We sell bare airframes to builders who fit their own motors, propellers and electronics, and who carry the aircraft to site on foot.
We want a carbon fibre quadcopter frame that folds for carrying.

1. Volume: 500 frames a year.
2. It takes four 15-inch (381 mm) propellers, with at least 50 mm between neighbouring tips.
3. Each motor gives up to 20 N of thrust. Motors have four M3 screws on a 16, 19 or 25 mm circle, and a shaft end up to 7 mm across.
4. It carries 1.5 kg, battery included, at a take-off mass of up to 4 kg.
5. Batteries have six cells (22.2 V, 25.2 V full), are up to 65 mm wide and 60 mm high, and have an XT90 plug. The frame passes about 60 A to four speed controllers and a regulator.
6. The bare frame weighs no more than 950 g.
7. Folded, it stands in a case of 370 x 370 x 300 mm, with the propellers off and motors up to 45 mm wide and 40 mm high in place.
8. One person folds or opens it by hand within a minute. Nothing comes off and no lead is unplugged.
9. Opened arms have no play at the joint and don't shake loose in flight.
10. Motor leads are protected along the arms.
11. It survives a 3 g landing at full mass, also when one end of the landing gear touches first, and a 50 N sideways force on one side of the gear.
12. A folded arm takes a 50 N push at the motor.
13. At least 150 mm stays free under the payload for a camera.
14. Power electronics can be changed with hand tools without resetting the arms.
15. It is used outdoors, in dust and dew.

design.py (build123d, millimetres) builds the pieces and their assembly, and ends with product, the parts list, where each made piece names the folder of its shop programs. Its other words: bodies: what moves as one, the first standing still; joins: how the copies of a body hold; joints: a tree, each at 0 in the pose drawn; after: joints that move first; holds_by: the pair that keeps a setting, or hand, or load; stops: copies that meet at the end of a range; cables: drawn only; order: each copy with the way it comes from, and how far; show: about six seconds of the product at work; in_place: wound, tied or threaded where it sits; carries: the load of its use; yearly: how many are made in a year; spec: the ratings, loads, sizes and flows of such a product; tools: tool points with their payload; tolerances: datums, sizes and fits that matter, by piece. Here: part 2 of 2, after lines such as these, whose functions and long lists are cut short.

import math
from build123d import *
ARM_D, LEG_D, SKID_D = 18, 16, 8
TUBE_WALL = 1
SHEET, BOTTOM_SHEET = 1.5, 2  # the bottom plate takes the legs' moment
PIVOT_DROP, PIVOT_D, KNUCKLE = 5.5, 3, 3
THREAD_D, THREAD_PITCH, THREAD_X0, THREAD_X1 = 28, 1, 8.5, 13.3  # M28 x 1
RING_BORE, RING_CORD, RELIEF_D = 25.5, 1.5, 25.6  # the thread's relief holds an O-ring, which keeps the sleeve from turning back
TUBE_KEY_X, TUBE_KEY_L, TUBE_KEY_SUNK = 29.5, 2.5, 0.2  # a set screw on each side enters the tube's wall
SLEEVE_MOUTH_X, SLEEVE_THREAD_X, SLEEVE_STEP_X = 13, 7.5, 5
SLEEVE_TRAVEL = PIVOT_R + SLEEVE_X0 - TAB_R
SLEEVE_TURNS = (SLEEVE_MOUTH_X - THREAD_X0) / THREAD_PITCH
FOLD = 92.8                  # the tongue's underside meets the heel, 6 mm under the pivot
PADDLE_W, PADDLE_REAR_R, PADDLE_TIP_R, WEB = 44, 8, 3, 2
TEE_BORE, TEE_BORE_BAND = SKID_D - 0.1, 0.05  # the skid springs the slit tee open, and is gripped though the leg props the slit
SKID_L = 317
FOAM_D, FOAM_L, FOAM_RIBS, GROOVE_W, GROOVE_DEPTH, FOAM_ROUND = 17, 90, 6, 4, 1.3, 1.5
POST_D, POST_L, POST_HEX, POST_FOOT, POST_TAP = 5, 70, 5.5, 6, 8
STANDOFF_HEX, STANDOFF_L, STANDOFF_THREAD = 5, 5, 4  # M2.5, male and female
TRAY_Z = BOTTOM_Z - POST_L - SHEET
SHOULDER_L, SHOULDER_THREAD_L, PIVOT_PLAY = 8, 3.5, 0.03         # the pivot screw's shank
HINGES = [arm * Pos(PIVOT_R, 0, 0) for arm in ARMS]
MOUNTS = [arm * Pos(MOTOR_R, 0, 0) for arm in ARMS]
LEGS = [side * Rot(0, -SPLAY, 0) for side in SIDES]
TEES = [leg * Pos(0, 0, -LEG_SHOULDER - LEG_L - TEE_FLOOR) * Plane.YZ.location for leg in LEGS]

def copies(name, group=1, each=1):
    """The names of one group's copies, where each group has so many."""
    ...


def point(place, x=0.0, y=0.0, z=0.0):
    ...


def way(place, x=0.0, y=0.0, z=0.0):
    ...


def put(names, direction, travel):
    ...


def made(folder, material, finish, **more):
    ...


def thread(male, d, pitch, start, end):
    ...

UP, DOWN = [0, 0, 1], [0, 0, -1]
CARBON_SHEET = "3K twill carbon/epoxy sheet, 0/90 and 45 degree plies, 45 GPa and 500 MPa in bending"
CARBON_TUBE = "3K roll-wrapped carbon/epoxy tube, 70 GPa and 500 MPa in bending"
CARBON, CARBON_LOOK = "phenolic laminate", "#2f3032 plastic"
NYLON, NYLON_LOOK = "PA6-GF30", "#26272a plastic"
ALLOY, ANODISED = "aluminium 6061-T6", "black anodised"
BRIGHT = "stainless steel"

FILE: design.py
FOUR, TWO = (1, 2, 3, 4), (1, 2)


def arm_steps(k):
    at = HINGES[k - 1]
    lower, upper = copies("Mount shell", k, 2)
    return {"group": f"arm {k}", "steps": [
        {"put": copies("Outer hinge", k)},
        put(copies("Lock O-ring", k), way(at, x=-1), 20),
        put(copies("Wave washer", k), way(at, y=-1), 12),
        put(copies("Inner hinge", k), way(at, x=-1), 15),
        put(copies("Pivot screw", k), way(at, y=1), 20),
        {"put": copies("Lock sleeve", k), "path": [way(at, x=UNSCREWED["slide"]), way(at, x=-85)], "lead": THREAD_PITCH, "at": point(at)},
        put(copies("Arm tube", k), way(at, x=1), 35),
        *[put([name], way(at, y=side), 8) for name, side in zip(copies("Tube key screw", k, 2), (1, -1))],
        put(copies("Pinch screw", k, 2), way(at, y=-1), 15),
        {"group": f"lower shell {k}", "steps": [
            {"put": [lower]}, put(copies("Locating nut", k), UP, 15), put(copies("Locating screw", k), DOWN, 10)]},
        put([f"@lower shell {k}"], DOWN, 20),
        put([upper], UP, 20), put(copies("Motor plate", k), UP, 15),
        put(copies("Collar nut", k, 2), DOWN, 12),
        put(copies("Collar screw", k, 2) + copies("Motor plate screw", k, 4), UP, 20),
        put(copies("Motor plate nut", k, 4), DOWN, 10)]}


def socket_steps(k):
    return {"group": f"socket {k}", "steps": [
        {"put": copies("Leg socket", k)},
        put(copies("Insert", k, 4), UP, 10),
        put([f"Insert-{8 + k}"], way(LEGS[k - 1], y=1), 12)]}


def leg_steps(k):
    at = TEES[k - 1]
    return {"group": f"leg {k}", "steps": [
        {"put": copies("Tee", k)},
        put(copies("Skid tube", k), way(at, x=1), 190),
        put(copies("Leg tube", k), way(at, y=1), 20),
        put(copies("Tee nut", k, 2) + [f"Tee nut-{4 + k}"], way(at, z=-1), 12),
        put(copies("Tee ear screw", k, 2) + copies("Tee bolt", k), way(at, z=1), 20),
        *[put([name], way(at, x=side), travel) for piece, travel in (("Foam sleeve", 110), ("Skid cap", 15))
          for name, side in zip(copies(piece, k, 2), (1, -1))]]}


def all_arms(**values):
    names = {"turn": "lock {}.turn", "slide": "lock {}.slide", "fold": "fold {}"}
    return {names[word].format(k): value for word, value in values.items() for k in FOUR}


PAYLOAD_KG, THRUST = 1.5, 20  # on the tray; newtons at each motor
SLEEVE_CLEAR = -25           # drawn back so far, the sleeve lets the arm fold
UNSCREWED = dict(turn=-360 * SLEEVE_TURNS, slide=-THREAD_PITCH * SLEEVE_TURNS)

product = {
    "name": "Folding carbon quadcopter frame",
    "yearly": 500,
    "pieces": {
        "Bottom plate": made("bottom_plate", CARBON, CARBON_LOOK, stock=CARBON_SHEET),
        "Top plate": made("top_plate", CARBON, CARBON_LOOK, stock=CARBON_SHEET),
        "Battery tray": made("battery_tray", CARBON, CARBON_LOOK, stock=CARBON_SHEET),
        "Motor plate": made("motor_plate", CARBON, CARBON_LOOK, stock=CARBON_SHEET),
        "Arm tube": made("arm_tube", CARBON, CARBON_LOOK, stock=CARBON_TUBE),
        "Leg tube": made("leg_tube", CARBON, CARBON_LOOK, stock=CARBON_TUBE),
        "Inner hinge": made("inner_hinge", ALLOY, ANODISED),
        "Outer hinge": made("outer_hinge", ALLOY, ANODISED,
                            threads=[thread(True, THREAD_D, THREAD_PITCH, [THREAD_X0, 0, 0], [THREAD_X1, 0, 0])]),
        "Lock sleeve": made("lock_sleeve", ALLOY, ANODISED,
                            threads=[thread(False, THREAD_D, THREAD_PITCH, [SLEEVE_MOUTH_X, 0, 0], [SLEEVE_THREAD_X, 0, 0])]),
        "Root clamp": made("root_clamp", NYLON, NYLON_LOOK),
        "Root saddle": made("root_saddle", NYLON, NYLON_LOOK),
        "Mount shell": made("mount_shell", NYLON, NYLON_LOOK),
        "Leg socket": made("leg_socket", NYLON, NYLON_LOOK),
        "Tee": made("tee", NYLON, NYLON_LOOK),
        "Power board": made("power_board", "FR4", "blue plastic"),
        "Skid tube": {"bought": f"3K carbon tube {SKID_D} x {SKID_D - 2 * TUBE_WALL}, cut to {SKID_L}", "material": "carbon fibre",
                      "finish": CARBON_LOOK, "grams": 11},
        "Foam sleeve": {"bought": f"ribbed foam sleeve {FOAM_D} x {FOAM_L} for {SKID_D} mm skids", "material": "foam", "finish": "black foam"},
        "Skid cap": {"bought": f"push-on end cap for {SKID_D} mm tube", "material": "TPE", "finish": "black plastic"},
        # Every screw that has no nylon-insert nut goes in with thread lock. M2 is tightened to 0.1 N m, M2.5 to 0.15, M3 to 0.3;
        # the clamp bolts, with anti-seize paste, to 0.4 N m more than their lock nuts take to run on, which gives each 650 N.
        # The tube key screws are pins and take no torque: each is turned in with primer and thread lock until it lies just under the surface
        "Inner clamp bolt": {"bought": "ISO7380 M3x35", "finish": BRIGHT},
        "Outer clamp bolt": {"bought": "ISO4762 M3x35", "finish": BRIGHT},
        "Clamp nut": {"bought": "ISO10511 M3", "finish": BRIGHT},
        "Root key screw": {"bought": "ISO7380 M2.5x8", "finish": BRIGHT},
        "Pivot screw": {"bought": "shoulder screw 3 x 8, M2.5, class 12.9, nickel-plated, with thread lock",
                        "material": "alloy steel 42CrMo4", "finish": "nickel",
                        "threads": [thread(True, 2.5, 0.45, [0, 0, -SHOULDER_L], [0, 0, -SHOULDER_L - SHOULDER_THREAD_L])]},
        "Wave washer": {"bought": "DIN137 M3", "finish": BRIGHT},
        "Lock O-ring": {"bought": f"ORING {RING_BORE}x{RING_CORD}", "material": "rubber EPDM", "finish": "black rubber"},
        "Tube key screw": {"bought": f"ISO4026 M2.5x{TUBE_KEY_L}", "finish": BRIGHT},
        "Pinch screw": {"bought": "ISO4762 M2x6", "finish": BRIGHT},
        "Collar screw": {"bought": "ISO7380 M2.5x8", "finish": BRIGHT},
        "Motor plate screw": {"bought": "ISO7380 M2.5x8", "finish": BRIGHT},
        "Collar nut": {"bought": "ISO4032 M2.5", "finish": "brass"},
        "Motor plate nut": {"bought": "ISO4032 M2.5", "finish": "brass"},
        "Locating screw": {"bought": "ISO7380 M2.5x4", "finish": BRIGHT},
        "Locating nut": {"bought": "ISO4032 M2.5", "finish": "brass"},
        "Insert": {"bought": "INSERT M2.5x4", "finish": "brass"},
        "Socket screw": {"bought": "ISO4762 M2.5x6", "finish": BRIGHT},
        "Leg pinch screw": {"bought": "ISO4762 M2.5x10", "finish": BRIGHT},
        "Leg cross bolt": {"bought": "ISO4762 M2.5x25", "finish": BRIGHT},
        "Leg cross nut": {"bought": "ISO4032 M2.5", "finish": BRIGHT},
        "Tee ear screw": {"bought": "ISO4762 M2.5x8", "finish": BRIGHT},
        "Tee bolt": {"bought": "ISO4762 M2.5x12", "finish": BRIGHT},
        "Tee nut": {"bought": "ISO4032 M2.5", "finish": BRIGHT},
        "Tray post": {"bought": "round aluminium standoff M3 x 70 with hexagon foot", "material": ALLOY, "finish": ANODISED,
                      "threads": [thread(False, 3, 0.5, [0, 0, 0], [0, 0, POST_TAP]),
                                  thread(False, 3, 0.5, [0, 0, POST_L], [0, 0, POST_L - POST_TAP])]},
        "Post screw": {"bought": "ISO7380 M3x8", "finish": BRIGHT},
        "Battery strap": {"bought": "hook-and-loop battery strap 20 x 350", "material": "fabric", "finish": "black fabric", "grams": 6},
        "Board standoff": {"bought": "brass standoff M2.5 x 5 + 4, male and female", "material": "brass C360", "finish": "brass",
                           "threads": [thread(False, 2.5, 0.45, [0, 0, 0], [0, 0, STANDOFF_THREAD]),
                                       thread(True, 2.5, 0.45, [0, 0, STANDOFF_L], [0, 0, STANDOFF_L + STANDOFF_THREAD])]},
        "Board screw": {"bought": "ISO7380 M2.5x5", "finish": BRIGHT},
        "Board nut": {"bought": "ISO4032 M2.5", "finish": BRIGHT},
    },
    "bodies": {
        "frame": ["Bottom plate-1"],
        **{f"sleeve {k}": copies("Lock sleeve", k) for k in FOUR},
        **{f"arm {k}": [name for piece, each in (
            ("Outer hinge", 1), ("Wave washer", 1), ("Lock O-ring", 1), ("Tube key screw", 2), ("Pinch screw", 2), ("Arm tube", 1),
            ("Mount shell", 2), ("Motor plate", 1), ("Locating screw", 1), ("Locating nut", 1),
            ("Collar screw", 2), ("Collar nut", 2), ("Motor plate screw", 4), ("Motor plate nut", 4))
            for name in copies(piece, k, each)] for k in FOUR},
    },
    "joins": [
        *[[f"Inner hinge-{k}", half, "clamp"] for k in FOUR for half in copies("Root clamp", k, 2) + copies("Root saddle", k, 2)],
        *[[f"Arm tube-{k}", grip, "clamp"] for k in FOUR for grip in copies("Outer hinge", k) + copies("Mount shell", k, 2)],
        *[[f"Leg tube-{k}", grip, "clamp"] for k in TWO for grip in copies("Leg socket", k) + copies("Tee", k)],
        *[[f"Skid tube-{k}", f"Tee-{k}", "clamp"] for k in TWO],
        *[[f"Skid tube-{k}", name, "press"] for k in TWO for name in copies("Foam sleeve", k, 2) + copies("Skid cap", k, 2)],
        # The inserts are melted in and hold by their knurl
        *[[f"Leg socket-{k}", name, "press"] for k in TWO for name in copies("Insert", k, 4) + [f"Insert-{8 + k}"]],
        ["Battery strap-1", "Battery tray-1", "tie"],  # threaded through two slots and closed on itself by hook and loop
    ],
    # A sleeve is a union nut: it runs on the outer half's thread for 4.5 turns, 1 mm a turn, and from there slides freely on the inner half
    "joints": [joint for k, at in zip(FOUR, HINGES) for joint in (
        {"name": f"lock {k}", "type": "turn-slide", "on": "frame", "moves": f"sleeve {k}", "at": point(at), "axis": way(at, x=1),
         "range": [-SLEEVE_TRAVEL, 0], "holds_by": [f"Lock O-ring-{k}", f"Lock sleeve-{k}"]},
        {"name": f"fold {k}", "type": "hinge", "on": "frame", "moves": f"arm {k}", "at": point(at, z=-PIVOT_DROP), "axis": way(at, y=1),
         "range": [0, FOLD], "after": {f"lock {k}.turn": UNSCREWED["turn"], f"lock {k}.slide": SLEEVE_CLEAR},
         "holds_by": [f"Lock sleeve-{k}", f"Outer hinge-{k}"]})],
    "stops": [stop for k in FOUR for stop in (
        {"joint": f"lock {k}.slide", "at": 0, "between": [f"Lock sleeve-{k}", f"Inner hinge-{k}"]},
        {"joint": f"lock {k}.slide", "at": -SLEEVE_TRAVEL, "between": [f"Lock sleeve-{k}", "Top plate-1"]},
        {"joint": f"fold {k}", "at": 0, "between": [f"Outer hinge-{k}", f"Inner hinge-{k}"]},
        {"joint": f"fold {k}", "at": FOLD, "between": [f"Outer hinge-{k}", f"Inner hinge-{k}"]})],
    "order": [
        {"put": ["Bottom plate-1"]},
        *[step for k in TWO for step in (socket_steps(k), put([f"@socket {k}"], DOWN, 30))],
        put(copies("Socket screw", each=8), UP, 12),
        put(copies("Tray post", each=4), DOWN, 20), put(copies("Post screw", 1, 4), UP, 12),
        # The board is fitted, wired and changed from above; the top plate comes off for that, and the arms stay as they are set
        put(copies("Board standoff", each=4), UP, 10), put(copies("Board screw", each=4), DOWN, 10),
        put(["Power board-1"], UP, 15), put(copies("Board nut", each=4), UP, 10),
        # The saddles stand on their pegs, and each arm is screwed down before the next is laid in
        put(copies("Root saddle", each=8), UP, 20),
        *[step for k in FOUR for step in (arm_steps(k), put([f"@arm {k}"], UP, 40), put(copies("Root key screw", k, 2), DOWN, 12))],
        put(copies("Root clamp", each=8), UP, 20), put(["Top plate-1"], UP, 20),
        put(copies("Inner clamp bolt", each=8) + copies("Outer clamp bolt", each=8), UP, 40),
        put(copies("Clamp nut", each=16), DOWN, 10),
        *[step for k in TWO for step in (leg_steps(k), put([f"@leg {k}"], way(LEGS[k - 1], z=-1), 30),
                                         put(copies("Leg cross bolt", k) + copies("Leg pinch screw", k), way(LEGS[k - 1], y=-1), 30),
                                         put(copies("Leg cross nut", k), way(LEGS[k - 1], y=1), 10))],
        put(["Battery tray-1"], DOWN, 20), put(copies("Post screw", 2, 4), DOWN, 12),
        {"put": ["Battery strap-1"], "in_place": "threaded"},
    ],
    "show": [
        {"move": all_arms(**UNSCREWED), "seconds": 1.2},
        {"move": all_arms(slide=SLEEVE_CLEAR), "seconds": 0.5},
        {"move": all_arms(fold=90), "seconds": 1.4},
        {"move": all_arms(fold=0), "seconds": 1.4},
        {"move": all_arms(slide=UNSCREWED["slide"]), "seconds": 0.5},
        {"move": all_arms(turn=0, slide=0), "seconds": 1.2},
    ],
    # Supply: the buyer's six-cell pack, 22.2 V (25.2 V full) and 60 A at full thrust, plugs into the board's keyed XT90 socket J1, and is
    # unplugged to stop. J2 to J5 feed the four speed controllers and J6 a regulator. Their leads come with the motors, are tied down at the
    # bottom plate's slots, and run through hinges and tubes to the collars' mouths; their slack is set with the arms folded.
    # Four braided polyester sleeves, 8 x 200, come in the box and cover them from the slots past the hinges.
    # The board is lacquered all over except its contacts.
    "cables": [],
    "tolerances": {"Tee": {"features": [{"at": [0, -TEE_BORE / 2, 0], "size": [-TEE_BORE_BAND, TEE_BORE_BAND]}]}},
    # The tray is the carrier; the rotors and their drives are the buyer's
    "tools": [{"on": "Battery tray-1", "at": [0, 0, TRAY_Z + SHEET], "payload_kg": PAYLOAD_KG}],
    "carries": [{"on": ["Battery tray-1"], "newtons": round(9.81 * PAYLOAD_KG)}],
    "spec": {"grams": 824, "volts": 22.2, "use": "outdoor",
             "loads": [{"on": "Motor plate-1", "newtons": THRUST, "way": UP, "at": point(MOUNTS[0], z=WEB + SHEET)}]},
}
